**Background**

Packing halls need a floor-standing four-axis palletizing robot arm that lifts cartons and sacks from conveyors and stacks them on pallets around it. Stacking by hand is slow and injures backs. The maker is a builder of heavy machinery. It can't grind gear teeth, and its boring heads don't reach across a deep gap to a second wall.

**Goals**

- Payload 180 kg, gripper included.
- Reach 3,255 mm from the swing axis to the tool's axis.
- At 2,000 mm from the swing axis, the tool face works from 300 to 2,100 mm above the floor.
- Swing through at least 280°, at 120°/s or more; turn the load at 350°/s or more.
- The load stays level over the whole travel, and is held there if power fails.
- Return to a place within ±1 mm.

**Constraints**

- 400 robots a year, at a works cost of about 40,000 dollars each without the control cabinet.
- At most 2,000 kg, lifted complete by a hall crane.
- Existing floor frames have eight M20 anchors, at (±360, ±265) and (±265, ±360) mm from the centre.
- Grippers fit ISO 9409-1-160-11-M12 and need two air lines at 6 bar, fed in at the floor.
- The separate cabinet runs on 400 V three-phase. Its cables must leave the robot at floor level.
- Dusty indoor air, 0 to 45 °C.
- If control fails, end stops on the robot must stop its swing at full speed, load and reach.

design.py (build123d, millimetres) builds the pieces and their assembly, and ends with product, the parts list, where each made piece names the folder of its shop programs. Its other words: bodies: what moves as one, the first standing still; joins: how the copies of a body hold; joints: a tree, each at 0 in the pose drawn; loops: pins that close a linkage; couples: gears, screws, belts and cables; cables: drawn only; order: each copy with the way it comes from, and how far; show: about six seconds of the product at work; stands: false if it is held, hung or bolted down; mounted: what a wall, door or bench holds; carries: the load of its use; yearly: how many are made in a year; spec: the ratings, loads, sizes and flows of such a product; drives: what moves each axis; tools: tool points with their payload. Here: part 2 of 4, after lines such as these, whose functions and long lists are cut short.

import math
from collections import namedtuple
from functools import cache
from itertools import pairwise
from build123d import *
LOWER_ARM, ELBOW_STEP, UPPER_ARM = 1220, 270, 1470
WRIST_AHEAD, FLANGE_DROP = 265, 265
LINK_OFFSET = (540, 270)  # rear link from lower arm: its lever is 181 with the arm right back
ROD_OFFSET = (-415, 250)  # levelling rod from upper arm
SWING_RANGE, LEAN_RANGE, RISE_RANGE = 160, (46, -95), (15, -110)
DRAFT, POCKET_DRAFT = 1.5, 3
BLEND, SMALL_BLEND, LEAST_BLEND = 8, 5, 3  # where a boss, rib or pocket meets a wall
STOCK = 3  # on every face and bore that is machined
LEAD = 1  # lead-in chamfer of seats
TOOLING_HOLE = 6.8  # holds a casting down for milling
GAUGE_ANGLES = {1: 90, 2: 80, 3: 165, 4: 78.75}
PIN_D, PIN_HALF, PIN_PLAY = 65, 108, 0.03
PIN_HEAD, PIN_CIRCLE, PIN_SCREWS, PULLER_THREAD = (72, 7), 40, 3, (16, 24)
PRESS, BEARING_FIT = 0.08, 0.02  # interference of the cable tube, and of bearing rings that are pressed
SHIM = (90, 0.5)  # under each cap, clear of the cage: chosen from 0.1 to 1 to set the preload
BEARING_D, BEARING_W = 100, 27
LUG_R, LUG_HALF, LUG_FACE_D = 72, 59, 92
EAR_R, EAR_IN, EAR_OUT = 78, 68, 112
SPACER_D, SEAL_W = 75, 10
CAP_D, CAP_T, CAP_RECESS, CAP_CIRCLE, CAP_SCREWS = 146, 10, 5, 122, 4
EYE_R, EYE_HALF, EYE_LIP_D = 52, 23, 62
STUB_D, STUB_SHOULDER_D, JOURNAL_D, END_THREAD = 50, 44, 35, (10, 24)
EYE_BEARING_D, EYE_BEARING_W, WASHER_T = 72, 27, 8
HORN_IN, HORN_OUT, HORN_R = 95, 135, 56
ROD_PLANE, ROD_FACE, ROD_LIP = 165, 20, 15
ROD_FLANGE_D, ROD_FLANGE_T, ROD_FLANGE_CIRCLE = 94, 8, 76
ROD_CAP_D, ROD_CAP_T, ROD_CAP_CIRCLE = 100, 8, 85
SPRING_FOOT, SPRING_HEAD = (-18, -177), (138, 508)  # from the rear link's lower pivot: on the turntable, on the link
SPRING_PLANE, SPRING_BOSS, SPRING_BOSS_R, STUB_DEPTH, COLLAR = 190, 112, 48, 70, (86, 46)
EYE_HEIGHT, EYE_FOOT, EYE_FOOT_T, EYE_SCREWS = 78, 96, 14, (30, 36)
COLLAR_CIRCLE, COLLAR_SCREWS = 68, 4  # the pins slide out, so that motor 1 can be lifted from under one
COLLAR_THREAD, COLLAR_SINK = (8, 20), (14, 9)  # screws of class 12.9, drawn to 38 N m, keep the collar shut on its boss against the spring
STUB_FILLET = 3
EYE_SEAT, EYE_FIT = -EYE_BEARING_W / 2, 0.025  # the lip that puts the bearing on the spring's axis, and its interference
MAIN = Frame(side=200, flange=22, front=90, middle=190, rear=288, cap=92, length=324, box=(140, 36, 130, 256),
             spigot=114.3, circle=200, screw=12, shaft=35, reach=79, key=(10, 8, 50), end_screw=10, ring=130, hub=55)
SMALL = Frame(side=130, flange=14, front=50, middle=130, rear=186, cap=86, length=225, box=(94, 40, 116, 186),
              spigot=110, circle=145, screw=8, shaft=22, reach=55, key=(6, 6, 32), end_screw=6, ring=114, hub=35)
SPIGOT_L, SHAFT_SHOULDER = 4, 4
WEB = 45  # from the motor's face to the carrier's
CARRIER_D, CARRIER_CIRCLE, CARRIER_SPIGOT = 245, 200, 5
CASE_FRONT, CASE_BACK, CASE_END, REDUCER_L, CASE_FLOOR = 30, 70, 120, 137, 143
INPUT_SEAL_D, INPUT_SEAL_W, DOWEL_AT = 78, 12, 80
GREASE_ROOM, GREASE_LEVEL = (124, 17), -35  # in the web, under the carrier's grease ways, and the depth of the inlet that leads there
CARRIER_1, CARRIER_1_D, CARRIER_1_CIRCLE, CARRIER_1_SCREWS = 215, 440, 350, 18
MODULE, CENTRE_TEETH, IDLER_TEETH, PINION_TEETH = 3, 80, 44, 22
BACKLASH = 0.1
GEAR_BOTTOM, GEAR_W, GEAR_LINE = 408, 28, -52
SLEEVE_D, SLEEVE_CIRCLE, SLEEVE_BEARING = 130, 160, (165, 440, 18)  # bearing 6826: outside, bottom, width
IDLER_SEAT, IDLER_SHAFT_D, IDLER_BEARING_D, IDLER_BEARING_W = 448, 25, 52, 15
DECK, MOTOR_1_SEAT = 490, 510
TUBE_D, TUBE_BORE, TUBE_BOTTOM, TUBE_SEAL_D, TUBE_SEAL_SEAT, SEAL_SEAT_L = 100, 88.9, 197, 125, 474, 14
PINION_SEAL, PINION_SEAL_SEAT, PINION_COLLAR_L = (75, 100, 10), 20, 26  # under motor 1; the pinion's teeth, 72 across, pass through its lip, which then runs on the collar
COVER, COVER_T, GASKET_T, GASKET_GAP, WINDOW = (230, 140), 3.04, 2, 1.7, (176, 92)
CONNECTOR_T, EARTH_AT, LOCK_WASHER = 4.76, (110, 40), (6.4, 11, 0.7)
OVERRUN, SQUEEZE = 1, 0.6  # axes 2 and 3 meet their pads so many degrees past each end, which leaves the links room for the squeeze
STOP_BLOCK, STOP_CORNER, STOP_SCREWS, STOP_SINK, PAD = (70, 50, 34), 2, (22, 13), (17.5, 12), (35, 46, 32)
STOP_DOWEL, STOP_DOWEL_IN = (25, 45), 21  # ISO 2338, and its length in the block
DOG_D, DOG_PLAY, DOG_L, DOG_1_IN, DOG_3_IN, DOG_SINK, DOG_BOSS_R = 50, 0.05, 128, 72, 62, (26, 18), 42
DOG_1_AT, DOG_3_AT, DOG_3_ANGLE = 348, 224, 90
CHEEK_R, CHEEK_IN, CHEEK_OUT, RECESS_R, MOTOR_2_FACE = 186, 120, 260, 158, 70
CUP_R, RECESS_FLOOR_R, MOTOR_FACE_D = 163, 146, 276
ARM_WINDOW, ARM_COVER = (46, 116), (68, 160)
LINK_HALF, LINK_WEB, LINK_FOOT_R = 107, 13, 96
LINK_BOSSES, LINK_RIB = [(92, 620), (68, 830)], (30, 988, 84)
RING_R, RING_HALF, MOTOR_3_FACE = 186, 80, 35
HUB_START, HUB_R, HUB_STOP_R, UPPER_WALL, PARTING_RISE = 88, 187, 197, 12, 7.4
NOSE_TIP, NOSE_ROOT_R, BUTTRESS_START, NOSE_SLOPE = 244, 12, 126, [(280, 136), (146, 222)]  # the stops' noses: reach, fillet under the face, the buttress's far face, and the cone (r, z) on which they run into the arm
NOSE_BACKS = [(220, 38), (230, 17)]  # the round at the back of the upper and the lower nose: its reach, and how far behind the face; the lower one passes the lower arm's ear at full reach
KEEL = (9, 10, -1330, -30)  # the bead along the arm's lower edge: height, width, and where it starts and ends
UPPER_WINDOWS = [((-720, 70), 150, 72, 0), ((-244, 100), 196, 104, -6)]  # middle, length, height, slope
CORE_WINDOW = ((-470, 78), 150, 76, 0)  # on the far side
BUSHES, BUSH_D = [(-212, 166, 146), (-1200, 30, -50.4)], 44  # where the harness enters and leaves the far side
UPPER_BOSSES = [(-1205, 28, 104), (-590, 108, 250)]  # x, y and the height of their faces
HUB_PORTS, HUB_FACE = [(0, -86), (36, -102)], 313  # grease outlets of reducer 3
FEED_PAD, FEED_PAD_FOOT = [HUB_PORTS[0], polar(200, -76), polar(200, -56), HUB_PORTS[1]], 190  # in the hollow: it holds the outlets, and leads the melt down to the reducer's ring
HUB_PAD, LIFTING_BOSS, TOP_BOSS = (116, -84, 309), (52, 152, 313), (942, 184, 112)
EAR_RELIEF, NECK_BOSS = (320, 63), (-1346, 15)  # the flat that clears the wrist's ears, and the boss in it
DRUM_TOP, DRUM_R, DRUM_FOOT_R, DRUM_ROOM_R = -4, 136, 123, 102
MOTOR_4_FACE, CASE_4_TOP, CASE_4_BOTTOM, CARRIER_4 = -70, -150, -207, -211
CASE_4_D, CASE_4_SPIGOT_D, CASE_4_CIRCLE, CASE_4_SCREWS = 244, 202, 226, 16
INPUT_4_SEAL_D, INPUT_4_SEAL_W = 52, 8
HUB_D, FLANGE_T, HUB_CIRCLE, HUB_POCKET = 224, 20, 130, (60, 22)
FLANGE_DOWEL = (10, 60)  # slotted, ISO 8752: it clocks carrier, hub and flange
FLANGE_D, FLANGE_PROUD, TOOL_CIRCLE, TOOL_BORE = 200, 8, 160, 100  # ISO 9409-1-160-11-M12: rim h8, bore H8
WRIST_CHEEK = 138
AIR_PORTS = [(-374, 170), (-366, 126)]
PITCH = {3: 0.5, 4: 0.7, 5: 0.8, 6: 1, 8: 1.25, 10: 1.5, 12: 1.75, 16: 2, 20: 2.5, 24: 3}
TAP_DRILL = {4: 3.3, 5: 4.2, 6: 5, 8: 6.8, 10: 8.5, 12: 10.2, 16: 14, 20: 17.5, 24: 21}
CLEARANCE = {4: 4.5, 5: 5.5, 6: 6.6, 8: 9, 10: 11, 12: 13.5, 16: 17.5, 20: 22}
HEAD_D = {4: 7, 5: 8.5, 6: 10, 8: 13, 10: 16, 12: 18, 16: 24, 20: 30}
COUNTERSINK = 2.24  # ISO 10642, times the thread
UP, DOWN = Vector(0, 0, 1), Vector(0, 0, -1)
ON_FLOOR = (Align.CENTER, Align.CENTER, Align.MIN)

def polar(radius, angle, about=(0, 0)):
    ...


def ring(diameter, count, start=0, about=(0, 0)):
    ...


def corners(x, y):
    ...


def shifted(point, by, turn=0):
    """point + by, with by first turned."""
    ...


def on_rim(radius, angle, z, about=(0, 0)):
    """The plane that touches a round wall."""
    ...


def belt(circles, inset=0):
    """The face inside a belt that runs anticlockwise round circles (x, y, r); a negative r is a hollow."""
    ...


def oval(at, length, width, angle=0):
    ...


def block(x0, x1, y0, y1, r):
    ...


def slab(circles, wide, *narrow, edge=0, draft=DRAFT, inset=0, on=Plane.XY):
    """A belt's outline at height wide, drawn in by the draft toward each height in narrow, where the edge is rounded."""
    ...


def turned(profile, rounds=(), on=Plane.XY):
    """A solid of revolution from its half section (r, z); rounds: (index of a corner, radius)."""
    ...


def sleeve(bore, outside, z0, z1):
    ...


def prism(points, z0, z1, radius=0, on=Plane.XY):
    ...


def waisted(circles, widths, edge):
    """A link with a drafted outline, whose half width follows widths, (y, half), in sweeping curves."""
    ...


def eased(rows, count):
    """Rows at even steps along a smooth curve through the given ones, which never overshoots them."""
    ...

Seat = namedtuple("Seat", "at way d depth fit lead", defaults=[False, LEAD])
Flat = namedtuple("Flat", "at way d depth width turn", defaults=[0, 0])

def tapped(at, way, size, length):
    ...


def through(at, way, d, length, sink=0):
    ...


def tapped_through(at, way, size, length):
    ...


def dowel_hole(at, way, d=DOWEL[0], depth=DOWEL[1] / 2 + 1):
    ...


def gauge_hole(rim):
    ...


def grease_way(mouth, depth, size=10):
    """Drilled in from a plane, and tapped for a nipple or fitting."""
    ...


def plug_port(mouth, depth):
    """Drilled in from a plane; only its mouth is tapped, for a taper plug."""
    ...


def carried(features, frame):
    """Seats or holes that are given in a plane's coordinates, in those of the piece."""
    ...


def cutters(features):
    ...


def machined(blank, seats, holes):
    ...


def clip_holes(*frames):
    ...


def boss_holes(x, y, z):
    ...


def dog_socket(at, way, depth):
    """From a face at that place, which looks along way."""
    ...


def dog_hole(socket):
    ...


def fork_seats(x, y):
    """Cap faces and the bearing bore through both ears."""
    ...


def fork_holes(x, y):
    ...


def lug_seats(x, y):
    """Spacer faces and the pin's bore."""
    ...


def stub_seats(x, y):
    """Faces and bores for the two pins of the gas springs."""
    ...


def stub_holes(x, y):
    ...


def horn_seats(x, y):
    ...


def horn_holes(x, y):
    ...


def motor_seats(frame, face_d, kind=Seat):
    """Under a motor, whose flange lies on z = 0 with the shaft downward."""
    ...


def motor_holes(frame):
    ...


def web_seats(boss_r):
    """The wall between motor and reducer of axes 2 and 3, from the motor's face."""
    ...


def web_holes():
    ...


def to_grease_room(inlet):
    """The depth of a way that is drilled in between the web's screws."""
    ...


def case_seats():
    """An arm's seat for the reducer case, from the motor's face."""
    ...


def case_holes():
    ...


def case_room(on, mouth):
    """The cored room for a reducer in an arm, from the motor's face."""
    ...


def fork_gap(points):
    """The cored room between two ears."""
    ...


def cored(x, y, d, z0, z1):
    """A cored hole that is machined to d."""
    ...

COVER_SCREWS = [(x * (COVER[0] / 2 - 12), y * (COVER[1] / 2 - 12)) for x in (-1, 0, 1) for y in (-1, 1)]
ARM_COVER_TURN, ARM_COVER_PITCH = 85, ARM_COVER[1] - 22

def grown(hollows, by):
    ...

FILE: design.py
# ---- Rear link: an I-section, bowed back to pass the shoulder
LINK_BACK = [(-250, 470, 420), (2585, 1180, -2500)]
LINK_FRONT = [(-1674, 520, -1700), (-673, 480, -700)]
LINK_OUTLINE = [(0, 0, LINK_FOOT_R), *LINK_BACK, (0, LOWER_ARM, EAR_R), *LINK_FRONT]
LINK_GAPS = [[(-150, -130), (190, -130), (190, 70), (40, 86), (-150, 185)],
             [(-150, LOWER_ARM - 235), (-30, LOWER_ARM - 178), (60, LOWER_ARM - 90), (170, LOWER_ARM - 80), (170, LOWER_ARM + 130), (-150, LOWER_ARM + 130)]]


@cache
def rear_link_body():
    wide = EAR_OUT + STOCK
    pocket = [(46, 190, 36), *grown(LINK_BACK, 18), (28, 1012, 40), *grown(LINK_FRONT, 26)]
    with BuildPart() as body:
        add(waisted(LINK_OUTLINE, [(-100, wide), (110, wide), (250, LINK_HALF), (960, LINK_HALF), (1110, wide), (LOWER_ARM + 100, wide)], 8))
        for s in (1, -1):
            add(slab(pocket, s * (wide + 5), s * LINK_WEB, edge=10, draft=POCKET_DRAFT, inset=-3), mode=Mode.SUBTRACT)
            fillet(body.edges(Select.NEW), SMALL_BLEND)
        add(slab([(*SPRING_HEAD, SPRING_BOSS_R)], 0, -SPRING_BOSS - STOCK, SPRING_BOSS + STOCK))
        fillet(body.edges(Select.NEW), BLEND)
        for x, y in LINK_BOSSES:
            add(slab([(x, y, 24), (x + 6, y, 24)], 0, -LINK_HALF + 8, LINK_HALF - 8, edge=4))
            fillet(body.edges(Select.NEW), LEAST_BLEND)
        add(slab(oval(LINK_RIB[:2], 112, 18), 0, -LINK_RIB[2], LINK_RIB[2], edge=4))
        fillet(body.edges(Select.NEW), LEAST_BLEND)
    return body.part


@cache
def link_panel():
    """The sunk panel in the link's front face."""
    with BuildPart() as panel:
        add(slab(block(-90, 120, 230, 985, 30), 0, -82, 82, edge=20))
        add(slab([(0, 0, LINK_FOOT_R), (300, 600, 100), (0, LOWER_ARM, EAR_R), *LINK_FRONT], 0, -100, 100, inset=9), mode=Mode.SUBTRACT)
    return panel.part


@cache
def rear_link_casting():
    with BuildPart() as casting:
        add(rear_link_body())
        add(link_panel(), mode=Mode.SUBTRACT)
        add([fork_gap(gap) for gap in LINK_GAPS], mode=Mode.SUBTRACT)
        add([cored(0, 0, BEARING_D, -130, 130), cored(0, LOWER_ARM, BEARING_D, -130, 130), cored(*SPRING_HEAD, STUB_D, -160, 160)], mode=Mode.SUBTRACT)
    return casting.part


REAR_LINK_SEATS = [*fork_seats(0, 0), *fork_seats(0, LOWER_ARM), *stub_seats(*SPRING_HEAD)]
REAR_LINK_HOLES = [*fork_holes(0, 0), *fork_holes(0, LOWER_ARM), *stub_holes(*SPRING_HEAD), *[h for x, y in LINK_BOSSES for h in boss_holes(x - 8, y - 6.5, LINK_HALF - 8)]]
REAR_LINK_CLAMPS = [through((x, y, LINK_WEB), DOWN, TOOLING_HOLE, 2 * LINK_WEB + 1) for x, y in ((50, 200), (74, 300), (96, 400), (72, 725), (44, 920), (28, 1016))]


def make_rear_link():
    return machined(rear_link_casting(), REAR_LINK_SEATS, REAR_LINK_HOLES + REAR_LINK_CLAMPS)


# ---- Elbow housing, from the lower arm's top pivot
JOINT_3 = Plane((0, ELBOW_STEP, MOTOR_3_FACE), x_dir=(1, 0, 0), z_dir=DOWN)
ELBOW_HORN, ELBOW_BOSS_R, ELBOW_WEB = shifted((0, ELBOW_STEP), ROD_OFFSET), 138, 15
ELBOW_HORN_OUTLINE = [(*ELBOW_HORN, HORN_R), (-290, 262, -108), (0, ELBOW_STEP, RING_R - 6)]
# Clips: on the web for the cables of motor 3, on a post for the wrist's harness, and on the ring where its loop starts
WEB_CLIP, POST_FOOT = (Plane((*p, -ELBOW_WEB), x_dir=way, z_dir=DOWN) for p, way in (((285, 240), (0, 1, 0)), ((265, 305), (-1, 0, 0))))
DOG_3 = polar(DOG_3_AT, DOG_3_ANGLE, (0, ELBOW_STEP))
DOG_3_SOCKET = dog_socket((*DOG_3, HUB_START - 4), UP, DOG_3_IN)
INLET_3, ELBOW_EYEBOLT = on_rim(RING_R - 1.6, 170, GREASE_LEVEL), on_rim(RING_R - 1, 68, 45, (0, ELBOW_STEP))
RING_CLIP = Plane(Pos(0, ELBOW_STEP) * Rot(0, 0, 140) * Pos(RING_R, 0) * Rot(0, 90 - DRAFT, 0) * Pos(-60, 0))


@cache
def elbow_body():
    frame = [(0, 0, LUG_R), (300, 40, -150), (*LINK_OFFSET, LUG_R), (290, 520, -160), (0, ELBOW_STEP, RING_R - 4)]
    pocket = [(-62, 46, 14), (0, 0, -54), (70, 34, 14), (300, 40, -170), (*shifted(LINK_OFFSET, (-100, -2)), 48), (170, 324, 24), (-104, 140, 14)]
    with BuildPart() as body:
        add(slab(frame, 0, -LUG_HALF - STOCK, LUG_HALF + STOCK, edge=8))
        for s in (1, -1):
            add(slab(pocket, s * (LUG_HALF + 10), s * ELBOW_WEB, edge=8, draft=POCKET_DRAFT), mode=Mode.SUBTRACT)
            fillet(body.edges(Select.NEW), SMALL_BLEND)
        add(slab([(0, ELBOW_STEP, RING_R)], 0, -HORN_IN - 5, RING_HALF, edge=4))
        add(slab(ELBOW_HORN_OUTLINE, -HORN_IN + STOCK, -HORN_OUT, edge=8))
        fillet(body.edges(Select.NEW), BLEND)
        add(slab([(-330, 470, 11), (-130, 352, 15)], -HORN_IN - 5, -20, edge=5))
        fillet(body.edges(Select.NEW), BLEND)
        add(slab([(*DOG_3, DOG_BOSS_R), *[(*shifted(DOG_3, (-56, y), DOG_3_ANGLE), 10) for y in (36, -36)]], 0, -24, HUB_START - 4, edge=4))
        add(slab([(*DOG_3, DOG_D / 2 - 4)], HUB_START - 4, DOG_3_SOCKET.at.Z + 6, draft=5), mode=Mode.SUBTRACT)
        add(slab([(0, ELBOW_STEP, ELBOW_BOSS_R)], RING_HALF - 5, MOTOR_3_FACE + WEB + CARRIER_SPIGOT + STOCK))
        fillet(body.edges(Select.NEW), LEAST_BLEND)
    return body.part


def elbow_recess():
    mouth = MOTOR_3_FACE + HORN_OUT + 2
    return turned([(0, STOCK), (RECESS_FLOOR_R, STOCK), (RECESS_R, mouth), (0, mouth)], [(1, 8)], JOINT_3)


def elbow_cores():
    return [cored(0, 0, PIN_D, -80, 80), cored(*LINK_OFFSET, PIN_D, -80, 80), cored(0, ELBOW_STEP, INPUT_SEAL_D - 6, 20, 100), cored(*ELBOW_HORN, STUB_D, -150, -80)]


@cache
def elbow_casting():
    with BuildPart() as casting:
        add(elbow_body())
        add(elbow_recess(), mode=Mode.SUBTRACT)
        add(elbow_cores(), mode=Mode.SUBTRACT)
    return casting.part


ELBOW_SEATS = [*carried(web_seats(ELBOW_BOSS_R), JOINT_3), *lug_seats(0, 0), *lug_seats(*LINK_OFFSET), *horn_seats(*ELBOW_HORN), DOG_3_SOCKET]
ELBOW_HOLES = [*carried([*web_holes(), grease_way(INLET_3, to_grease_room(INLET_3), 12)], JOINT_3), *horn_holes(*ELBOW_HORN), *clip_holes(WEB_CLIP, POST_FOOT, RING_CLIP), dog_hole(DOG_3_SOCKET),
               tapped(ELBOW_EYEBOLT.origin, -ELBOW_EYEBOLT.z_dir, 16, 28), gauge_hole(on_rim(RING_R - 1.5, GAUGE_ANGLES[3], 60, (0, ELBOW_STEP)))]
ELBOW_CLAMPS = [*[through((*p, ELBOW_WEB), DOWN, TOOLING_HOLE, 2 * ELBOW_WEB + 1) for p in (tuple(POST_FOOT.origin)[:2], tuple(WEB_CLIP.origin)[:2], (350, 272), (440, 268))],
                *[through((*p, STOCK - HORN_IN), DOWN, TOOLING_HOLE, 44) for p in ((-290, 490), (-170, 450))]]


def make_elbow_housing():
    return machined(elbow_casting(), ELBOW_SEATS, ELBOW_HOLES + ELBOW_CLAMPS)


# ---- Upper arm, from axis 3: a hollow box that runs slantwise from the hub beside the elbow to the middle plane
UPPER_JOINT = Plane((0, 0, MOTOR_3_FACE), x_dir=(1, 0, 0), z_dir=DOWN)
WRIST_END = (-UPPER_ARM, 0)
UPPER_PARTING = Plane(Pos(*WRIST_END) * Rot(0, -PARTING_RISE, 0))
UPPER_POST = Plane((-700, 53, 92), x_dir=(0, 1, 0), z_dir=UP)  # for the clip behind the front window
# The faces of the hub's two noses, whose pads meet the elbow's dog: x points outward, z toward the dog
NOSES = [Plane(Rot(0, 0, DOG_3_ANGLE + end + s * OVERRUN) * Pos(DOG_3_AT, s * (DOG_D / 2 + PAD[0]), DOG_3_SOCKET.at.Z + DOG_L - PAD[1] / 2) * Rot(90 * s, 0, 0)) for end, s in zip(RISE_RANGE, (1, -1))]
# x; far and near face; bottom and top at the parting; bottom and top at the near face. The far face passes the lower arm's head.
UPPER_ROWS = [(-1450, -57, 57, -62, 64, -58, 60),
              (-1400, -57, 57, -58, 70, -54, 66),
              (-1350, -57, 60, -54, 76, -50, 72),
              (-1250, -52, 90, -42, 92, -38, 86),
              (-1050, -26, 140, -26, 118, -16, 110),
              (-820, 32, 196, -18, 144, -10, 134),
              (-560, 99, 252, -22, 172, -4, 160),
              (-340, 133, 292, -36, 198, -2, 188),
              (-210, 149, 306, -64, 212, -12, 204),
              (-120, 156, 310, -150, 218, -42, 212),
              (-30, 164, 310, -194, 214, -112, 206),
              (60, 168, 308, -188, 194, -152, 178),
              (130, 170, 298, -148, 150, -128, 128),
              (172, 172, 276, -96, 96, -76, 76),
              (192, 180, 250, -42, 42, -32, 32)]


def upper_parting(x, far, near, radius):
    return min(max((x + UPPER_ARM) * math.tan(math.radians(PARTING_RISE)), far + radius + 3), near - radius - 3)


def upper_section(x, far, near, bottom, top, near_bottom, near_top, radius):
    """Highest at the parting, with draft to both faces."""
    parting = upper_parting(x, far, near, radius)
    lean = (parting - far) * math.tan(math.radians(3))
    points = [(bottom, parting), (bottom + lean, far), (top - lean, far), (top, parting), (near_top, near), (near_bottom, near)]
    wire = Wire.make_polygon([(x, y, z) for y, z in points])
    face = Face(wire)
    return face.fillet_2d(radius, [v for v in face.vertices() if abs(v.Z - parting) > 1e-3]).outer_wire()


def upper_window(window, z0, z1):
    at, length, height, slope = window
    return slab(oval(at, length, height, slope), z0, z1)


def keel_section(x, far, near, bottom, *_):
    z, (height, width) = upper_parting(x, far, near, 14), KEEL[:2]
    return Wire.make_polygon([(x, bottom + y, z + s * half) for y, half, s in ((-height, width / 3, -1), (-height, width / 3, 1), (height, width * 2 / 3, 1), (height, width * 2 / 3, -1))])


def on_nose(k, reach, behind, r):
    """A circle of the hub's outline, so far out and so far behind the face of the upper (0) or lower (1) nose."""
    return (*tuple(NOSES[k].from_local_coords((reach - DOG_3_AT, 0, -behind)))[:2], r)


def upper_hub():
    """A ring round the reducer, thickest between the noses. Each nose grows out of it from a fillet, and its back curves round the lower arm's head, where that stands with the pad squeezed.
    Beyond the head the upper nose runs into the arm, and the lower one has a buttress."""
    root = math.sqrt((HUB_STOP_R + NOSE_ROOT_R + 0.1) ** 2 - (DOG_D / 2 + PAD[0] - NOSE_ROOT_R) ** 2)
    beyond = OVERRUN + math.degrees(SQUEEZE * PAD[0] / DOG_3_AT)
    upper, lower = ([on_nose(k, root, -NOSE_ROOT_R, -NOSE_ROOT_R), on_nose(k, NOSE_TIP - 4, 4, 4), on_nose(k, *NOSE_BACKS[k], 10),
                     (*polar(ELBOW_STEP, RISE_RANGE[1 - k] + way * beyond - 90), -EAR_R - 1)] for k, way in enumerate((-1, 1)))
    outline = [(0, 0, HUB_STOP_R), *upper, (0, 0, HUB_R), *lower[::-1]]
    buttress = [on_nose(1, NOSE_TIP - 22, 24, 12), on_nose(1, 150, 20, 10), (*polar(HUB_R - 14, -108), 10), on_nose(1, NOSE_TIP - 62, 46, 40)]
    with BuildPart() as hub:
        add(slab(outline, NOSE_SLOPE[1][1], HUB_START, edge=3, draft=0))
        add(slab(buttress, NOSE_SLOPE[1][1], BUTTRESS_START, edge=3, draft=0))
        add(turned([(0, 0), (NOSE_SLOPE[0][0], 0), *NOSE_SLOPE, (0, NOSE_SLOPE[1][1])]), mode=Mode.INTERSECT)
    return hub.part

@cache
def upper_arm_body():
    rows = eased(UPPER_ROWS, 40)
    with BuildPart() as body:
        add(Solid.make_loft([upper_section(*row, 14) for row in rows]))
        add(slab([(*WRIST_END, LUG_R)], 0, -LUG_HALF - STOCK, LUG_HALF + STOCK, edge=6))
        for x, y, z in UPPER_BOSSES:
            add(slab(oval((x, y), 66, 40, 90), z - 14, z, edge=3, draft=12))
            fillet(body.edges(Select.NEW), SMALL_BLEND)
        add(slab([(*p, 22) for p in HUB_PORTS], HUB_FACE - 20, HUB_FACE, edge=3, draft=12))
        fillet(body.edges(Select.NEW), SMALL_BLEND)
        for (x, y, z), r, stock in ((HUB_PAD, 42, STOCK), (LIFTING_BOSS, 24, 0)):
            add(slab([(x, y, r)], z - 24, z + stock, edge=3, draft=12))
            fillet(body.edges(Select.NEW), SMALL_BLEND)
        add(slab([(*NECK_BOSS, 17)], EAR_RELIEF[1] - 12, EAR_RELIEF[1] + STOCK, draft=12))
        add(slab(block(TOP_BOSS[0] - 24, TOP_BOSS[0] + 24, TOP_BOSS[1] - 36, TOP_BOSS[1], 8), 0, TOP_BOSS[2], edge=6, on=UPPER_PARTING))
        add(upper_hub())
        add(Solid.make_loft([keel_section(*row) for row in rows if KEEL[2] < row[0] < KEEL[3]]))
    return body.part


@cache
def upper_arm_room():
    w = UPPER_WALL
    rows = [(x, far + w, near - w, bottom + w, top - w, low + w, high - w) for x, far, near, bottom, top, low, high in UPPER_ROWS[1:9]]
    rows += [(-130, 170, 298, -95, 205, -22, 199), (-30, 200, 298, -160, 200, -96, 192), (60, 206, 296, -160, 176, -134, 160), (125, 208, 285, -125, 125, -108, 106), (158, 210, 268, -80, 80, -66, 66)]
    with BuildPart() as room:
        add(Solid.make_loft([upper_section(*row, 9) for row in eased(rows, 26)]))
        add(turned([(0, 80), (172, 80), (168, 208), (154, 244), (0, 244)], [(2, 20), (3, 20)]), mode=Mode.SUBTRACT)
        add(slab([(*p, 17) for p in FEED_PAD], FEED_PAD_FOOT, HUB_FACE), mode=Mode.SUBTRACT)
        add(slab([(*LIFTING_BOSS[:2], 18)], HUB_FACE, HUB_FACE - 36, edge=4), mode=Mode.SUBTRACT)
        add(slab([(0, 0, 17)], -40, 0, edge=3, on=UPPER_POST), mode=Mode.SUBTRACT)
        add(slab([(*WRIST_END, EAR_RELIEF[0] / 2 + 14)], 100, EAR_RELIEF[1] - w), mode=Mode.SUBTRACT)
    return room.part


def upper_arm_windows():
    return [upper_window(UPPER_WINDOWS[0], 260, 170), upper_window(UPPER_WINDOWS[1], 330, 262), upper_window(CORE_WINDOW, 50, 160),
            *[slab([(x, y, BUSH_D / 2)], z - 10, z + 40, draft=1) for x, y, z in BUSHES]]


@cache
def upper_arm_casting():
    with BuildPart() as casting:
        add(upper_arm_body())
        add(upper_arm_room(), mode=Mode.SUBTRACT)
        add([*upper_arm_windows(), case_room(UPPER_JOINT, MOTOR_3_FACE - HUB_START), cored(*WRIST_END, PIN_D, -80, 80)], mode=Mode.SUBTRACT)
    return casting.part


UPPER_ARM_SEATS = [*carried(case_seats(), UPPER_JOINT), *lug_seats(*WRIST_END), Seat(HUB_PAD, UP, 80, STOCK + 1), Seat((*WRIST_END, EAR_RELIEF[1]), UP, EAR_RELIEF[0], 10)]
UPPER_ARM_HOLES = [*carried(case_holes(), UPPER_JOINT), *[plug_port(Plane((*p, HUB_FACE)), 14) for p in HUB_PORTS],
                   *[tapped((*p, HUB_PAD[2]), DOWN, 6, 9) for p in (HUB_PAD[:2], *ring(44, 4, 20, HUB_PAD))], tapped_through((*NECK_BOSS, EAR_RELIEF[1]), DOWN, 10, UPPER_WALL + 4), *clip_holes(UPPER_POST),
                   tapped(LIFTING_BOSS, DOWN, 12, 22), *carried([tapped_through((TOP_BOSS[0], TOP_BOSS[1] - 2, 76), (0, -1, 0), 12, 30)], UPPER_PARTING),  # for eyebolts
                   gauge_hole(on_rim(HUB_R, GAUGE_ANGLES[3], 125))]
UPPER_ARM_CLAMPS = [*[through((*p, HUB_FACE), DOWN, TAP_DRILL[10], 88) for p in HUB_PORTS],
                    *[through(at, DOWN, TOOLING_HOLE, 30) for at in UPPER_BOSSES], through((*UPPER_BOSSES[1][:2], 82), UP, TOOLING_HOLE, 30)]


def make_upper_arm():
    return machined(upper_arm_casting(), UPPER_ARM_SEATS, UPPER_ARM_HOLES + UPPER_ARM_CLAMPS)


# ---- Levelling rod, from its rear eye
ROD_EYES, ROD_PARTING = [(0, 0), (-UPPER_ARM, 0)], 14


@cache
def rod_body():
    neck, half = 400, 31
    outline = [(0, 0, EYE_R), (-140, neck + half, -neck), (140 - UPPER_ARM, neck + half, -neck), (-UPPER_ARM, 0, EYE_R), (140 - UPPER_ARM, -neck - half, -neck), (-140, -neck - half, -neck)]
    with BuildPart() as body:
        add(slab(outline, ROD_PARTING, -EYE_HALF, EYE_HALF, edge=5))
        add(slab(oval((-UPPER_ARM / 2, 0), UPPER_ARM - 2 * EYE_R - 20, 2 * half - 20), -EYE_HALF - 2, EYE_HALF - 12, edge=6, draft=POCKET_DRAFT), mode=Mode.SUBTRACT)  # a channel, open to the far side
    return body.part


@cache
def rod_casting():
    with BuildPart() as casting:
        add(rod_body())
        add([cored(*p, EYE_LIP_D + 2 * STOCK, -30, 30) for p in ROD_EYES], mode=Mode.SUBTRACT)
    return casting.part


ROD_SEATS = [seat for p in ROD_EYES for seat in (Seat((*p, -ROD_FACE), DOWN, ROD_CAP_D + 8, STOCK + 1), Seat((*p, ROD_LIP), DOWN, EYE_BEARING_D, ROD_LIP + ROD_FACE, True))]
ROD_HOLES = [tapped((*q, -ROD_FACE), UP, 6, 14) for p in ROD_EYES for q in ring(ROD_CAP_CIRCLE, 4, 45, p)]
ROD_CLAMPS = [through((end + way * x, 0, EYE_HALF), DOWN, TOOLING_HOLE, 14) for (end, _), way in zip(ROD_EYES, (-1, 1)) for x in (85, 115)]  # two by each eye hold it down for boring


def make_levelling_rod():
    return machined(rod_casting(), ROD_SEATS, ROD_HOLES + ROD_CLAMPS)


# ---- Wrist housing, from its pivot
DRUM = Plane((-WRIST_AHEAD, 0, 0), x_dir=(1, 0, 0), z_dir=(0, 1, 0))
MOTOR_4 = DRUM.offset(MOTOR_4_FACE)
# Grease inlet and vent; the outlet is under the reducer, in the hub
DRUM_PORTS = [Plane(DRUM.from_local_coords((*polar(DRUM_FOOT_R + 1.5, a), -112)), z_dir=DRUM.from_local_coords((*polar(1, a), 0)) - DRUM.origin) for a in (56.25, 101.25)]
WRIST_CLIP = Plane((-195, 50, -HORN_OUT), x_dir=(1, 0, 0), z_dir=DOWN)
WELL_DRAIN = through((*polar(DRUM_R - 4, 135), MOTOR_4_FACE + STOCK + 4), (*polar(-1, 135), 0), TOOLING_HOLE, 38)
WRIST_GAP = [(-220, -130), (130, -130), (130, 130), (-220, 130)]
WRIST_HORN = [(*ROD_OFFSET, HORN_R), (-292, -40, 34), (-205, -40, 34), (-168, 22, 34), (-60, 430, -338)]


@cache
def wrist_body():
    fork = [(0, 0, EAR_R), (-135, 150, -120), (-280, -36, 34), (-275, -66, 34), (-112, -312, -240)]
    cheek = [(-110, -22, 48), (-262, -2, 14), (-330, -24, 12), (-330, -94, 12), (-262, -92, 14)]
    with BuildPart() as body:
        add(slab(fork, 0, -EAR_OUT - STOCK, EAR_OUT + STOCK, edge=6))
        add(fork_gap(WRIST_GAP), mode=Mode.SUBTRACT)
        add(turned([(0, CASE_4_TOP - STOCK), (DRUM_FOOT_R, CASE_4_TOP - STOCK), (DRUM_FOOT_R + 2, -80), (DRUM_R, DRUM_TOP), (0, DRUM_TOP)], [(2, 200), (3, 4)], DRUM))
        add(slab(WRIST_HORN, -HORN_IN + STOCK, -HORN_OUT, edge=6))
        fillet(body.edges(Select.NEW), SMALL_BLEND)
        add(slab(cheek, 0, WRIST_CHEEK + 1) & prism([(150, -EAR_IN), (150, 1 - EAR_OUT - STOCK), (-8, -WRIST_CHEEK), (-68, -110), (-68, -EAR_IN)], -120, 40, on=DRUM))
    return body.part


@cache
def wrist_room():
    """The well for the motor, and the grease room under it."""
    bore, floor = CASE_4_SPIGOT_D / 2 - STOCK, MOTOR_4_FACE + STOCK
    with BuildPart() as room:
        add(turned([(0, CASE_4_TOP - 20), (bore, CASE_4_TOP - 20), (bore - 2, MOTOR_4_FACE - 26), (22, MOTOR_4_FACE - 26), (22, floor), (DRUM_ROOM_R - 3, floor), (DRUM_ROOM_R, 60), (0, 60)], [(2, 6), (5, 6)], DRUM))
    return room.part


@cache
def wrist_casting():
    with BuildPart() as casting:
        add(wrist_body())
        add(wrist_room(), mode=Mode.SUBTRACT)
        add([cored(0, 0, BEARING_D, -130, 130), cored(*ROD_OFFSET, STUB_D, -150, -80)], mode=Mode.SUBTRACT)
    return casting.part


WRIST_SEATS = [*fork_seats(0, 0), *horn_seats(*ROD_OFFSET),
               *carried([*motor_seats(SMALL, 180), Seat((0, 0, -18), UP, INPUT_4_SEAL_D, 18 - SPIGOT_L - 1, True)], MOTOR_4),
               *carried([Seat((0, 0, CASE_4_TOP), DOWN, 2 * DRUM_FOOT_R + 4, STOCK + 1), Seat((0, 0, CASE_4_TOP + 24), DOWN, CASE_4_SPIGOT_D, 24, True)], DRUM)]
WRIST_HOLES = [*[tapped_through((*p, -HORN_IN + STOCK), DOWN, 12, HORN_OUT - HORN_IN + STOCK) for p in AIR_PORTS], grease_way(DRUM_PORTS[0], 34), plug_port(DRUM_PORTS[1], 34),
               *fork_holes(0, 0), *horn_holes(*ROD_OFFSET), *carried(motor_holes(SMALL), MOTOR_4),
               *carried([WELL_DRAIN, gauge_hole(on_rim(DRUM_FOOT_R + 0.5, GAUGE_ANGLES[4], CASE_4_TOP + 15)), *[tapped((*p, CASE_4_TOP), UP, 10, 20) for p in ring(CASE_4_CIRCLE, CASE_4_SCREWS)]], DRUM),
               *clip_holes(WRIST_CLIP), tapped((-WRIST_AHEAD, -85, WRIST_CHEEK - 1), DOWN, 6, 10)]
WRIST_CLAMPS = [*[through((*p, -HORN_IN + STOCK), DOWN, TOOLING_HOLE, 44) for p in (*AIR_PORTS, tuple(WRIST_CLIP.origin)[:2])],
                *[through((-122, y, s * 80), (0, way, 0), TOOLING_HOLE, 60) for s in (1, -1) for y, way in ((36, -1), (-76, 1))]]


def make_wrist_housing():
    return machined(wrist_casting(), WRIST_SEATS, WRIST_HOLES + WRIST_CLAMPS)


# ---- Gas spring eye: its foot is on z = 0, the pin along y
EYE_AXIS = Plane((0, 0, EYE_HEIGHT), x_dir=(1, 0, 0), z_dir=(0, -1, 0))


@cache
def eye_casting():
    with BuildPart() as casting:
        with BuildSketch(Plane.XZ):
            add(belt([(0, EYE_HEIGHT, EYE_FOOT / 2 - 3), (0, -STOCK - 50, EYE_FOOT / 2 + 1)]))
        extrude(amount=EYE_HALF + 3, both=True)
        add(slab(block(-70, 70, -EYE_HALF - 2, EYE_HALF + 2, 5), 0, EYE_HEIGHT + 55), mode=Mode.INTERSECT)
        add(slab(block(-EYE_FOOT / 2, EYE_FOOT / 2, -EYE_FOOT / 2, EYE_FOOT / 2, 8), -STOCK, EYE_FOOT_T, edge=2))
    return casting.part


EYE_SEATS = [Flat((0, 0, 0), DOWN, EYE_FOOT + 4, STOCK + 1),
             *carried([Seat((0, 0, EYE_HALF - 4), UP, 82, 8), Seat((0, 0, EYE_SEAT), UP, EYE_BEARING_D - EYE_FIT, EYE_HALF - 4 - EYE_SEAT, True), Seat((0, 0, -EYE_HALF - 3), UP, EYE_LIP_D, EYE_HALF + 3 + EYE_SEAT)], EYE_AXIS)]
EYE_HOLES = [through((*p, EYE_FOOT_T), DOWN, CLEARANCE[8], EYE_FOOT_T + 1) for p in corners(*EYE_SCREWS)]


def make_spring_eye():
    return machined(eye_casting(), EYE_SEATS, EYE_HOLES)


# ---- Turned pieces: half sections (r, z), outside from the bottom up, then the bore from the top down
def drilled_end(z, size, length):
    """The bore points of a tapped hole that goes down from z."""
    r, depth = TAP_DRILL[size] / 2, length + 3 * PITCH[size]
    return [(size / 2, z), (size / 2, z - length), (r, z - length), (r, z - depth), (0, z - depth - r * math.tan(math.radians(31)))]


def barrel(r, z0, z1, edge=LEAD):
    return [(r - edge, z0), (r, z0 + edge), (r, z1 - edge), (r - edge, z1)]


def bore(r, z0, z1, edge=0.5):
    return [(r + edge, z1), (r, z1 - edge), (r, z0 + edge), (r + edge, z0)]


def stub(shoulder):
    """The journal for a bearing 3207, from its shoulder up."""
    end = shoulder + EYE_BEARING_W - 0.5
    return [(STUB_SHOULDER_D / 2, shoulder), (JOURNAL_D / 2, shoulder), (JOURNAL_D / 2, end - LEAD), (JOURNAL_D / 2 - LEAD, end)], end


def cap(d, thickness, seat_d, spigot, recess_d, recess):
    """A bearing cap that lies on z = 0, with a spigot that bears on the outer ring."""
    r = seat_d / 2 - 0.02
    return [(r - 0.5, -spigot), (r, 0.5 - spigot), (r, 0), (d / 2, 0), (d / 2, thickness - 2), (d / 2 - 2, thickness)], [(0, thickness), (0, recess), (recess_d / 2, recess), (recess_d / 2, -spigot)]


def gear_radius(teeth):
    return MODULE * (teeth + 2) / 2


SPACER_END, PIN_TIP, PIN_TOP = PIN_HALF - BEARING_W, 0.5 - PIN_HALF, PIN_HALF + PIN_HEAD[1]
CAP_SPIGOT, SPRING_STUB_D, GEAR_BORE = EAR_OUT - PIN_HALF - SHIM[1], STUB_D - 0.02, SLEEVE_D + 2 * BEARING_FIT
ROD_SHOULDER, SPRING_SHOULDER = ROD_PLANE - ROD_LIP - HORN_IN, SPRING_PLANE + EYE_SEAT - SPRING_BOSS
ROD_JOURNAL, ROD_PIN_END = stub(ROD_SHOULDER)
SPRING_JOURNAL, SPRING_PIN_END = stub(SPRING_SHOULDER)
IDLER_BOTTOM, IDLER_BORE = GEAR_BOTTOM - 3, IDLER_BEARING_D - BEARING_FIT
IDLER_STACK = IDLER_BOTTOM + 2 * IDLER_BEARING_W
PINION_TOP, PINION_END = GEAR_BOTTOM + GEAR_W + 2 - MOTOR_1_SEAT, GEAR_BOTTOM - 2 - MOTOR_1_SEAT
HUB_L, HUB_PILOT_D, FLANGE_SEAT = CARRIER_4 + FLANGE_DROP - FLANGE_PROUD, 70, CARRIER_4 + FLANGE_DROP - FLANGE_T
TUBE_TOP, TUBE_NECK, STUB_L = DECK - 1, DECK - 32, STUB_DEPTH - 2

SECTIONS = {
    "Pivot pin": ([*barrel((PIN_D - PIN_PLAY) / 2, PIN_TIP, PIN_HALF)[:2], ((PIN_D - PIN_PLAY) / 2, PIN_HALF), *barrel(PIN_HEAD[0] / 2, PIN_HALF, PIN_TOP, 0.5)], [*drilled_end(PIN_TOP, *PULLER_THREAD), (0, PIN_TIP)]),
    "Pin plate": (barrel(PIN_HEAD[0] / 2, 0, PIN_HEAD[1], 0.5), [(0, PIN_HEAD[1]), (0, 0)]),
    "Pivot spacer": (barrel(SPACER_D / 2, LUG_HALF, SPACER_END), bore(PIN_D / 2 + 0.05, LUG_HALF, SPACER_END)),
    "Pivot cap": cap(CAP_D, CAP_T, BEARING_D, CAP_SPIGOT, SHIM[0], CAP_RECESS),
    "Rod cap": cap(ROD_CAP_D, ROD_CAP_T, EYE_BEARING_D, ROD_FACE + ROD_LIP - EYE_BEARING_W, EYE_BEARING_D - 9, 3),
    "Rod pin": ([(ROD_FLANGE_D / 2 - LEAD, -ROD_FLANGE_T), (ROD_FLANGE_D / 2, LEAD - ROD_FLANGE_T), (ROD_FLANGE_D / 2, 0), (STUB_D / 2 - 0.01, 0), (STUB_D / 2 - 0.01, HORN_OUT - HORN_IN - 3),
                 (STUB_SHOULDER_D / 2, HORN_OUT - HORN_IN), *ROD_JOURNAL], [*drilled_end(ROD_PIN_END, *END_THREAD), (0, -ROD_FLANGE_T)]),
    "Spring pin": ([(STUB_D / 2 - LEAD, -STUB_L), (SPRING_STUB_D / 2, LEAD - STUB_L), (SPRING_STUB_D / 2, 0), *barrel(COLLAR[0] / 2, 0, COLLAR[1]), (STUB_SHOULDER_D / 2, COLLAR[1]), *SPRING_JOURNAL], [*drilled_end(SPRING_PIN_END, *END_THREAD), (0, -STUB_L)]),
    "End washer": (barrel(STUB_SHOULDER_D / 2, 0, WASHER_T, 0.5), [(5 * COUNTERSINK, WASHER_T), (CLEARANCE[10] / 2, WASHER_T - 5 * COUNTERSINK + CLEARANCE[10] / 2), (CLEARANCE[10] / 2, 0)]),
    "Stop dog": (barrel((DOG_D - DOG_PLAY) / 2, 0, DOG_L), [(DOG_SINK[0] / 2, DOG_L), (DOG_SINK[0] / 2, DOG_L - DOG_SINK[1]), (CLEARANCE[16] / 2, DOG_L - DOG_SINK[1]), (CLEARANCE[16] / 2, 0)]),
    "Cable tube": ([(TUBE_D / 2 - LEAD, TUBE_BOTTOM), (TUBE_D / 2, TUBE_BOTTOM + LEAD), (TUBE_D / 2, CARRIER_1), (52, CARRIER_1), (52, TUBE_NECK - 2), (TUBE_D / 2, TUBE_NECK), (TUBE_D / 2, TUBE_TOP - LEAD), (TUBE_D / 2 - LEAD, TUBE_TOP)],
                   bore(TUBE_BORE / 2, TUBE_BOTTOM, TUBE_TOP, 2)),
    "Idler shaft": ([(15.5, IDLER_BOTTOM - 6), (16, IDLER_BOTTOM - 5.5), (16, IDLER_BOTTOM), (IDLER_SHAFT_D / 2 - 0.005, IDLER_BOTTOM), (IDLER_SHAFT_D / 2 - 0.005, IDLER_SEAT + 10), (IDLER_SHAFT_D / 2 - LEAD, IDLER_SEAT + 11)],
                    [(CLEARANCE[12] / 2, IDLER_SEAT + 11), (CLEARANCE[12] / 2, IDLER_BOTTOM - 6)]),
    "Idler spacer": (barrel(16, IDLER_STACK, IDLER_SEAT, 0.5), bore(IDLER_SHAFT_D / 2 + 0.05, IDLER_STACK, IDLER_SEAT)),
    "Idler gear": (barrel(gear_radius(IDLER_TEETH), IDLER_BOTTOM, IDLER_STACK + 4, 0.3),
                   [(23, IDLER_STACK + 4), (23, IDLER_STACK), (IDLER_BORE / 2, IDLER_STACK), (IDLER_BORE / 2, IDLER_BOTTOM + LEAD), (IDLER_BEARING_D / 2 + LEAD, IDLER_BOTTOM)]),
    "Centre gear": ([*barrel(gear_radius(CENTRE_TEETH), GEAR_BOTTOM, GEAR_BOTTOM + GEAR_W, 0.3), (70, GEAR_BOTTOM + GEAR_W), (70, SLEEVE_BEARING[1])], bore(GEAR_BORE / 2, GEAR_BOTTOM, SLEEVE_BEARING[1], LEAD)),
    "Pinion": ([*barrel(gear_radius(PINION_TEETH), PINION_END, PINION_TOP, 0.3), (MAIN.hub / 2, PINION_TOP), (MAIN.hub / 2, -PINION_COLLAR_L), (PINION_SEAL[0] / 2 - 2, -PINION_COLLAR_L), (PINION_SEAL[0] / 2, 5 - PINION_COLLAR_L),
                *barrel(PINION_SEAL[0] / 2, -PINION_COLLAR_L, -SHAFT_SHOULDER - 0.5)[2:], (MAIN.shaft / 2 + 3.5, -SHAFT_SHOULDER - 0.5), (MAIN.shaft / 2 + 3.5, -SHAFT_SHOULDER)], bore(MAIN.shaft / 2, PINION_END, -SHAFT_SHOULDER)),
    "Output hub": ([(HUB_PILOT_D / 2 - LEAD, -4), (HUB_PILOT_D / 2 - 0.01, LEAD - 4), (HUB_PILOT_D / 2 - 0.01, 0), *barrel(HUB_D / 2, 0, HUB_L)],
                   [(FLANGE_D / 2 + LEAD, HUB_L), (FLANGE_D / 2, HUB_L - LEAD), (FLANGE_D / 2, FLANGE_SEAT), (0, FLANGE_SEAT), (0, HUB_POCKET[1]), (HUB_POCKET[0] / 2, HUB_POCKET[1]), (HUB_POCKET[0] / 2, -4)]),
    "Tool flange": (barrel(FLANGE_D / 2 - 0.035, 0, FLANGE_T), [(TOOL_BORE / 2 + LEAD, FLANGE_T), (TOOL_BORE / 2, FLANGE_T - LEAD), (TOOL_BORE / 2, FLANGE_T - 8), (22, FLANGE_T - 8), (22, 0)]),
}
FILLETS = {"Spring pin": [(2, STUB_FILLET)]}  # the corner of the section, and its radius
HUB_SCREWS, HUB_DOWEL = ring(HUB_CIRCLE, 6, 15), polar(HUB_CIRCLE / 2, 45)
COLLAR_HOLES = ring(COLLAR_CIRCLE, COLLAR_SCREWS, 45)
TOOL_HOLES, HUB_OUTLET = ring(TOOL_CIRCLE, 12), on_rim(HUB_D / 2, -15, 12)
# The holes of the turned pieces that lie off their axes.
HOLES = {
    "Pivot pin": [tapped((*p, PIN_TIP), UP, 10, 26) for p in ring(PIN_CIRCLE, PIN_SCREWS)],
    "Pin plate": [through((*p, PIN_HEAD[1]), DOWN, CLEARANCE[10], PIN_HEAD[1] + 1, 10 * COUNTERSINK) for p in ring(PIN_CIRCLE, PIN_SCREWS)],
    "Pivot cap": [through((*p, CAP_T), DOWN, CLEARANCE[8], CAP_T + 1, 8 * COUNTERSINK) for p in ring(CAP_CIRCLE, CAP_SCREWS, 45)],
    "Rod cap": [through((*p, ROD_CAP_T), DOWN, CLEARANCE[6], ROD_CAP_T + 1) for p in ring(ROD_CAP_CIRCLE, 4, 45)],
    "Rod pin": [through((*p, -ROD_FLANGE_T), UP, CLEARANCE[8], ROD_FLANGE_T + 1) for p in ring(ROD_FLANGE_CIRCLE, 6)],
    "Spring pin": [through((*p, COLLAR[1]), DOWN, CLEARANCE[COLLAR_THREAD[0]], COLLAR[1] + 1) for p in COLLAR_HOLES],
    "Centre gear": [through((*p, GEAR_BOTTOM + GEAR_W), DOWN, CLEARANCE[8], GEAR_W + 1, 8 * COUNTERSINK) for p in ring(SLEEVE_CIRCLE, 6)],
    "Output hub": [*[through((*p, FLANGE_SEAT), DOWN, CLEARANCE[12], FLANGE_SEAT + 1) for p in HUB_SCREWS], dowel_hole((*HUB_DOWEL, 0), UP, depth=FLANGE_SEAT + 1),
                   plug_port(HUB_OUTLET, (HUB_D - HUB_POCKET[0]) / 2 + 2), gauge_hole(on_rim(HUB_D / 2, -GAUGE_ANGLES[4], 20))],
    "Tool flange": [*[through((*p, FLANGE_T), DOWN, CLEARANCE[12], FLANGE_T + 1) for p in HUB_SCREWS], *[tapped_through((*p, FLANGE_T), DOWN, 12, FLANGE_T) for p in TOOL_HOLES[1:]],
                    *[dowel_hole((*p, FLANGE_T), DOWN, d, FLANGE_T + 1) for p, d in ((TOOL_HOLES[0], 12), (HUB_DOWEL, FLANGE_DOWEL[0]))]],
}
FLANGE_SEATS = [Seat((*p, FLANGE_T - 13), UP, 20, 14) for p in HUB_SCREWS]
COLLAR_SEATS = [Seat((*p, COLLAR[1] - COLLAR_SINK[1]), UP, COLLAR_SINK[0], COLLAR_SINK[1] + 1) for p in COLLAR_HOLES]


def lathe_piece(name, seats=()):
    outside, inside = SECTIONS[name]
    return machined(turned(outside + inside, FILLETS.get(name, ())), seats, HOLES.get(name, []))


def spur_gear(name, teeth):
    """Involute teeth of 20 degrees on a turned blank; a tooth points along x."""
    pitch, pressure = MODULE * teeth / 2, math.radians(20)
    base, root, tip = pitch * math.cos(pressure), pitch - 1.25 * MODULE, pitch + MODULE + 0.3

    def half_tooth(r):
        roll = math.acos(min(base / r, 1))
        return math.degrees((math.pi * MODULE - BACKLASH) / 4 / pitch + math.tan(pressure) - pressure - math.tan(roll) + roll)

    radii = [max(base, root) + (tip - max(base, root)) * k / 4 for k in range(5)]
    with BuildPart() as gear:
        with BuildSketch(Plane.XY.offset(-MOTOR_1_SEAT)):
            with BuildLine():
                for k in range(teeth):
                    middle, step = 360 * k / teeth, 360 / teeth
                    for way in (-1, 1):
                        Spline(*[polar(r, middle + way * half_tooth(r)) for r in radii])
                        if base > root:
                            Line(polar(root, middle + way * half_tooth(base)), polar(base, middle + way * half_tooth(base)))
                    Line(polar(tip, middle - half_tooth(tip)), polar(tip, middle + half_tooth(tip)))
                    ThreePointArc(polar(root, middle + half_tooth(root)), polar(root, middle + step / 2), polar(root, middle + step - half_tooth(root)))
            make_face()
        extrude(amount=2 * MOTOR_1_SEAT)
        add(lathe_piece(name), mode=Mode.INTERSECT)
    return gear.part


def keyway_reach(frame):
    return frame.shaft / 2 + 0.4 * frame.key[1] + 0.1


def keyway(frame, z0, z1):
    width = frame.key[0]
    return Solid.make_box(keyway_reach(frame), width, z1 - z0, Plane((0, -width / 2, z0)))


def make_pivot_pin():
    return lathe_piece("Pivot pin")


def make_pin_plate():
    return lathe_piece("Pin plate")


def make_pivot_spacer():
    return lathe_piece("Pivot spacer")


def make_pivot_cap():
    return lathe_piece("Pivot cap")


def make_rod_cap():
    return lathe_piece("Rod cap")


def make_rod_pin():
    return lathe_piece("Rod pin")


def make_spring_pin():
    return lathe_piece("Spring pin", COLLAR_SEATS)


def make_end_washer():
    return lathe_piece("End washer")


def make_stop_dog():
    return lathe_piece("Stop dog")


def make_cable_tube():
    return lathe_piece("Cable tube")


def make_idler_shaft():
    return lathe_piece("Idler shaft")


def make_idler_spacer():
    return lathe_piece("Idler spacer")


def make_output_hub():
    return lathe_piece("Output hub")


def make_tool_flange():
    return lathe_piece("Tool flange", FLANGE_SEATS)


def make_idler_gear():
    return spur_gear("Idler gear", IDLER_TEETH)


def make_centre_gear():
    return spur_gear("Centre gear", CENTRE_TEETH)


def make_pinion():
    with BuildPart() as pinion:
        add(spur_gear("Pinion", PINION_TEETH))
        add(lathe_piece("Pinion").split(Plane.XY.offset(-PINION_COLLAR_L - 1)))  # the collar is plain
        add(keyway(MAIN, PINION_END - 1, 0), mode=Mode.SUBTRACT)  # DIN 6885
    return pinion.part


# ---- Stop block and its pads
STOP_DOWEL_SEAT = Seat((0, 0, STOP_DOWEL_IN), DOWN, STOP_DOWEL[0], STOP_DOWEL_IN, True)


def make_stop_block():
    with BuildPart() as stop:
        with BuildSketch():
            RectangleRounded(*STOP_BLOCK[:2], STOP_CORNER)
        extrude(amount=STOP_BLOCK[2])
        with Locations(*[(*p, STOP_BLOCK[2]) for p in corners(*STOP_SCREWS)]):
            CounterBoreHole(CLEARANCE[10] / 2, STOP_SINK[0] / 2, STOP_SINK[1])
        add(cutters([STOP_DOWEL_SEAT]), mode=Mode.SUBTRACT)
    return stop.part


PAD_OUTLINE = (PAD[1], PAD[2], 4)  # polyurethane, 95 Shore A


def flat_piece(outline, thickness, holes=(), window=None):
    """Sheet with a rounded outline (length, width, radius), holes (x, y, d) and a window like the outline."""
    with BuildPart() as sheet:
        with BuildSketch():
            RectangleRounded(*outline)
            if window:
                RectangleRounded(*window, mode=Mode.SUBTRACT)
            for x, y, d in holes:
                with Locations((x, y)):
                    Circle(d / 2, mode=Mode.SUBTRACT)
        extrude(amount=thickness)
    return sheet.part


def make_stop_pad():
    return flat_piece(PAD_OUTLINE, PAD[0])


COVER_OUTLINE, GASKET_WINDOW = (*COVER, 12), (*WINDOW, 20)
COVER_HOLES = [(*p, CLEARANCE[6]) for p in COVER_SCREWS]
Socket = namedtuple("Socket", "at flange pitch barrel")
SOCKETS = [Socket((36, 0), 69.9, 55.6, 62), Socket((-40, 0), 57.2, 44.5, 48)]  # MIL-DTL-5015, shells 40 and 32
SOCKET_T, SOCKET_L = 4, 60
AIR_INLETS, UNION_THREAD, UNION_L = [(-71, 17), (-71, -17)], 22, 30
GREASE_INLET, GREASE_THREAD, GREASE_HEAD = (71, 0), 16, 12  # of axis 1
BOARD, BOARD_T, BOARD_HOLES, STANDOFF = (110, 70, 3), 1.6, corners(50, 30), (5.5, 10)
CELL_AT, CELL_PEGS = (-26, 17), [(2.75, 6), (49.23, -6)]  # of the AA holder, Keystone 2460
FRONT_HOLES = COVER_HOLES + [(*p, 3.4) for p in BOARD_HOLES] + [(*p, UNION_THREAD + 0.5) for p in AIR_INLETS] + [(*GREASE_INLET, GREASE_THREAD + 0.5)]
CONNECTOR_HOLES = COVER_HOLES + [(*s.at, s.barrel + 1) for s in SOCKETS]
CONNECTOR_TAPS = [tapped_through((*shifted(s.at, p), CONNECTOR_T), DOWN, 4, CONNECTOR_T) for s in SOCKETS for p in corners(s.pitch / 2, s.pitch / 2)]
ARM_COVER_OUTLINE, ARM_COVER_HOLES = (ARM_COVER[1], ARM_COVER[0], ARM_COVER[0] / 2 - 4), [(*p, CLEARANCE[6]) for p in ring(ARM_COVER_PITCH, 2)]


def make_battery_cover():
    return flat_piece(COVER_OUTLINE, COVER_T, FRONT_HOLES)


def make_connector_plate():
    return machined(flat_piece(COVER_OUTLINE, CONNECTOR_T, CONNECTOR_HOLES), [], CONNECTOR_TAPS)


def make_cover_gasket():
    return flat_piece(COVER_OUTLINE, GASKET_T, COVER_HOLES, GASKET_WINDOW)


def make_arm_cover():
    return flat_piece(ARM_COVER_OUTLINE, COVER_T, ARM_COVER_HOLES)


def make_battery_board():
    return flat_piece(BOARD, BOARD_T, [(*p, 3.2) for p in BOARD_HOLES] + [(*shifted(CELL_AT, p), 2.64) for p in CELL_PEGS])


# ---- Bought: servo motors, with the flange on z = 0 and the shaft downward
PLUGS = {MAIN: {"power": (46, 36), "encoder": (22, 16)}, SMALL: {"power": (30, 20), "encoder": (22, 16)}}  # coupling and thread
SPOUTS = {MAIN: {"power": (45, 40), "encoder": (28, 30)}, SMALL: {"power": (32, 30), "encoder": (28, 30)}}  # height and reach of the angled plugs
PLUG_THREAD, RING_CORD = 8, 3


def ring_groove(ring_d, z0, z1):
    return sleeve(ring_d - 0.6, ring_d + 7.4, z0, z1)


def motor_ports(frame):
    """The power and encoder sockets on the terminal box. The main motors have them at its sides, out beyond the recess that they stand in; the small one on top, above its body."""
    reach, half, _, top = frame.box
    if frame is MAIN:
        return {kind: Plane((reach - 26, s * half, top - 25), x_dir=DOWN, z_dir=(0, s, 0)) for kind, s in (("power", 1), ("encoder", -1))}
    return {kind: Plane((reach - 16, y, top)) for kind, y in (("power", half - 15), ("encoder", 12 - half))}


def rotor_d(frame):
    return round(0.55 * frame.side)

def make_stator(frame):
    reach, half, z0, z1 = frame.box
    journal = frame.shaft + 7
    with BuildPart() as stator:
        for step, top in ((0, frame.front), (0.03, frame.middle), (0.16, frame.rear)):
            with BuildSketch():
                RectangleRounded(frame.side * (1 - step), frame.side * (1 - step), round(frame.side / 14))
            extrude(amount=top)
        chamfer(stator.edges().group_by(Axis.Z)[-1], 4)
        with BuildSketch(Plane.XY.offset(frame.flange)):
            with PolarLocations(frame.circle / 2 + 30, 4, 45):
                SlotCenterToCenter(60, HEAD_D[frame.screw] + 8)
        extrude(amount=frame.length, mode=Mode.SUBTRACT)
        add(slab(block(frame.side / 3, reach, -half, half, 6), z0, z1, edge=3, draft=0))
        if frame is MAIN:
            with Locations(*[(*p, frame.rear) for p in ring(frame.circle - 46, 4, 45)]):
                Cylinder(HEAD_D[10] / 2, 8, align=ON_FLOOR)  # heads of the tie screws
        add(turned([(0, -SPIGOT_L), (frame.spigot / 2 - 0.6, -SPIGOT_L), (frame.spigot / 2 - 0.01, 0.6 - SPIGOT_L), (frame.spigot / 2 - 0.01, 1), (0, 1)]))
        add(turned([(0, -10), (journal / 2 + 0.05, -10), (journal / 2 + 0.05, frame.flange + 8), (rotor_d(frame) / 2 + 1, frame.flange + 8), (rotor_d(frame) / 2 + 1, frame.rear - 22),
                    (frame.shaft / 2 + 0.05, frame.rear - 22), (frame.shaft / 2 + 0.05, frame.rear + 1), (0, frame.rear + 1)]), mode=Mode.SUBTRACT)
        add(ring_groove(frame.ring, -1, 0.8 * RING_CORD), mode=Mode.SUBTRACT)
        add(cutters([through((*p, frame.flange), DOWN, CLEARANCE[frame.screw], frame.flange + 1) for p in ring(frame.circle, 4, 45)]), mode=Mode.SUBTRACT)
        add([Solid.make_cylinder(PLUGS[frame][kind][1] / 2, PLUG_THREAD + 3, Plane(p.origin, z_dir=-p.z_dir)) for kind, p in motor_ports(frame).items()], mode=Mode.SUBTRACT)
    return stator.part


def key_place(frame):
    return Plane((frame.shaft / 2 - 0.6 * frame.key[1], 0, 6 - frame.reach + frame.key[2] / 2), x_dir=UP, z_dir=(1, 0, 0))


def make_key(frame):
    width, height, length = frame.key
    with BuildPart() as key:
        with BuildSketch(key_place(frame)):
            SlotOverall(length, width)
        extrude(amount=height)
    return key.part


def make_rotor(frame):
    shaft, journal, iron = frame.shaft / 2, frame.shaft / 2 + 3.5, rotor_d(frame) / 2
    hole = [(r, -z) for r, z in drilled_end(frame.reach, frame.end_screw, 2.8 * frame.end_screw)]
    with BuildPart() as rotor:
        add(turned([(shaft - LEAD, -frame.reach), (shaft - 0.005, LEAD - frame.reach), (shaft - 0.005, -SHAFT_SHOULDER), (journal, -SHAFT_SHOULDER), (journal, frame.flange + 8.5), (iron, frame.flange + 8.5),
                    (iron, frame.middle), (shaft, frame.middle), (shaft, frame.rear), (6, frame.rear), (6, frame.rear + 20), (0, frame.rear + 20), *hole[::-1]]))
        add(make_key(frame), mode=Mode.SUBTRACT)
    return rotor.part


def make_brake(frame):
    return sleeve(frame.shaft + 0.4, rotor_d(frame) + 2, frame.middle + 0.5, frame.rear - 22)


def make_encoder(frame):
    r, z = frame.cap / 2, frame.rear
    return turned([(r - 4, z), (r + 4, z), (r + 4, z + 8), (r, z + 8), (r, frame.length), (0, frame.length), (0, z + 23), (6.2, z + 23), (6.2, z + 4), (r - 4, z + 4)], [(4, 6)])


def make_angled_plug(frame, kind):
    """Its spout points along x; only the coupling turns."""
    (d, thread), (height, reach) = PLUGS[frame][kind], SPOUTS[frame][kind]
    r = d / 2 - 3
    with BuildPart() as plug:
        add(turned([(0, -PLUG_THREAD), (thread / 2, -PLUG_THREAD), (thread / 2, 0), (d / 2, 0), (d / 2, height - r), (r, height - r), (r, height + r), (0, height + r)], [(6, 0.7 * r)]))
        add(turned([(0, 0), (0.8 * r, 0), (0.8 * r, reach - 3), (0.8 * r - 2, reach), (0, reach)], on=Plane.YZ.shift_origin((0, 0, height))))
    return plug.part


INPUT_HEAD, INPUT_END = {MAIN: -110, SMALL: -80}, {MAIN: 1 - WEB - CASE_FLOOR, SMALL: -88}  # the seat of its screw, and its tip


def make_input_gear(frame):
    """Comes with the reducer; its teeth are left plain."""
    hub, end, floor, hole = frame.hub / 2, INPUT_END[frame], -frame.reach - 1, CLEARANCE[frame.end_screw] / 2
    head = HEAD_D[frame.end_screw] / 2 + 1
    with BuildPart() as gear:
        add(turned([(hole, INPUT_HEAD[frame]), (head, INPUT_HEAD[frame]), (head, end), (0.62 * hub, end), (0.62 * hub, floor - 8), (hub - 2, floor - 8), (hub, floor - 6), (hub, -SHAFT_SHOULDER), (frame.shaft / 2, -SHAFT_SHOULDER), (frame.shaft / 2, floor), (hole, floor)]))
        add(keyway(frame, floor, 0), mode=Mode.SUBTRACT)
    return gear.part


# ---- Bought: two-stage cycloidal reducers, with the carrier's face on z = 0 and the body below.
# The discs are drawn on centre, clear of the pins
Reducer = namedtuple("Reducer", "carrier length bore pins case case_holes carrier_holes ring seal")  # seal: the bore round the case's O-ring, and its depth
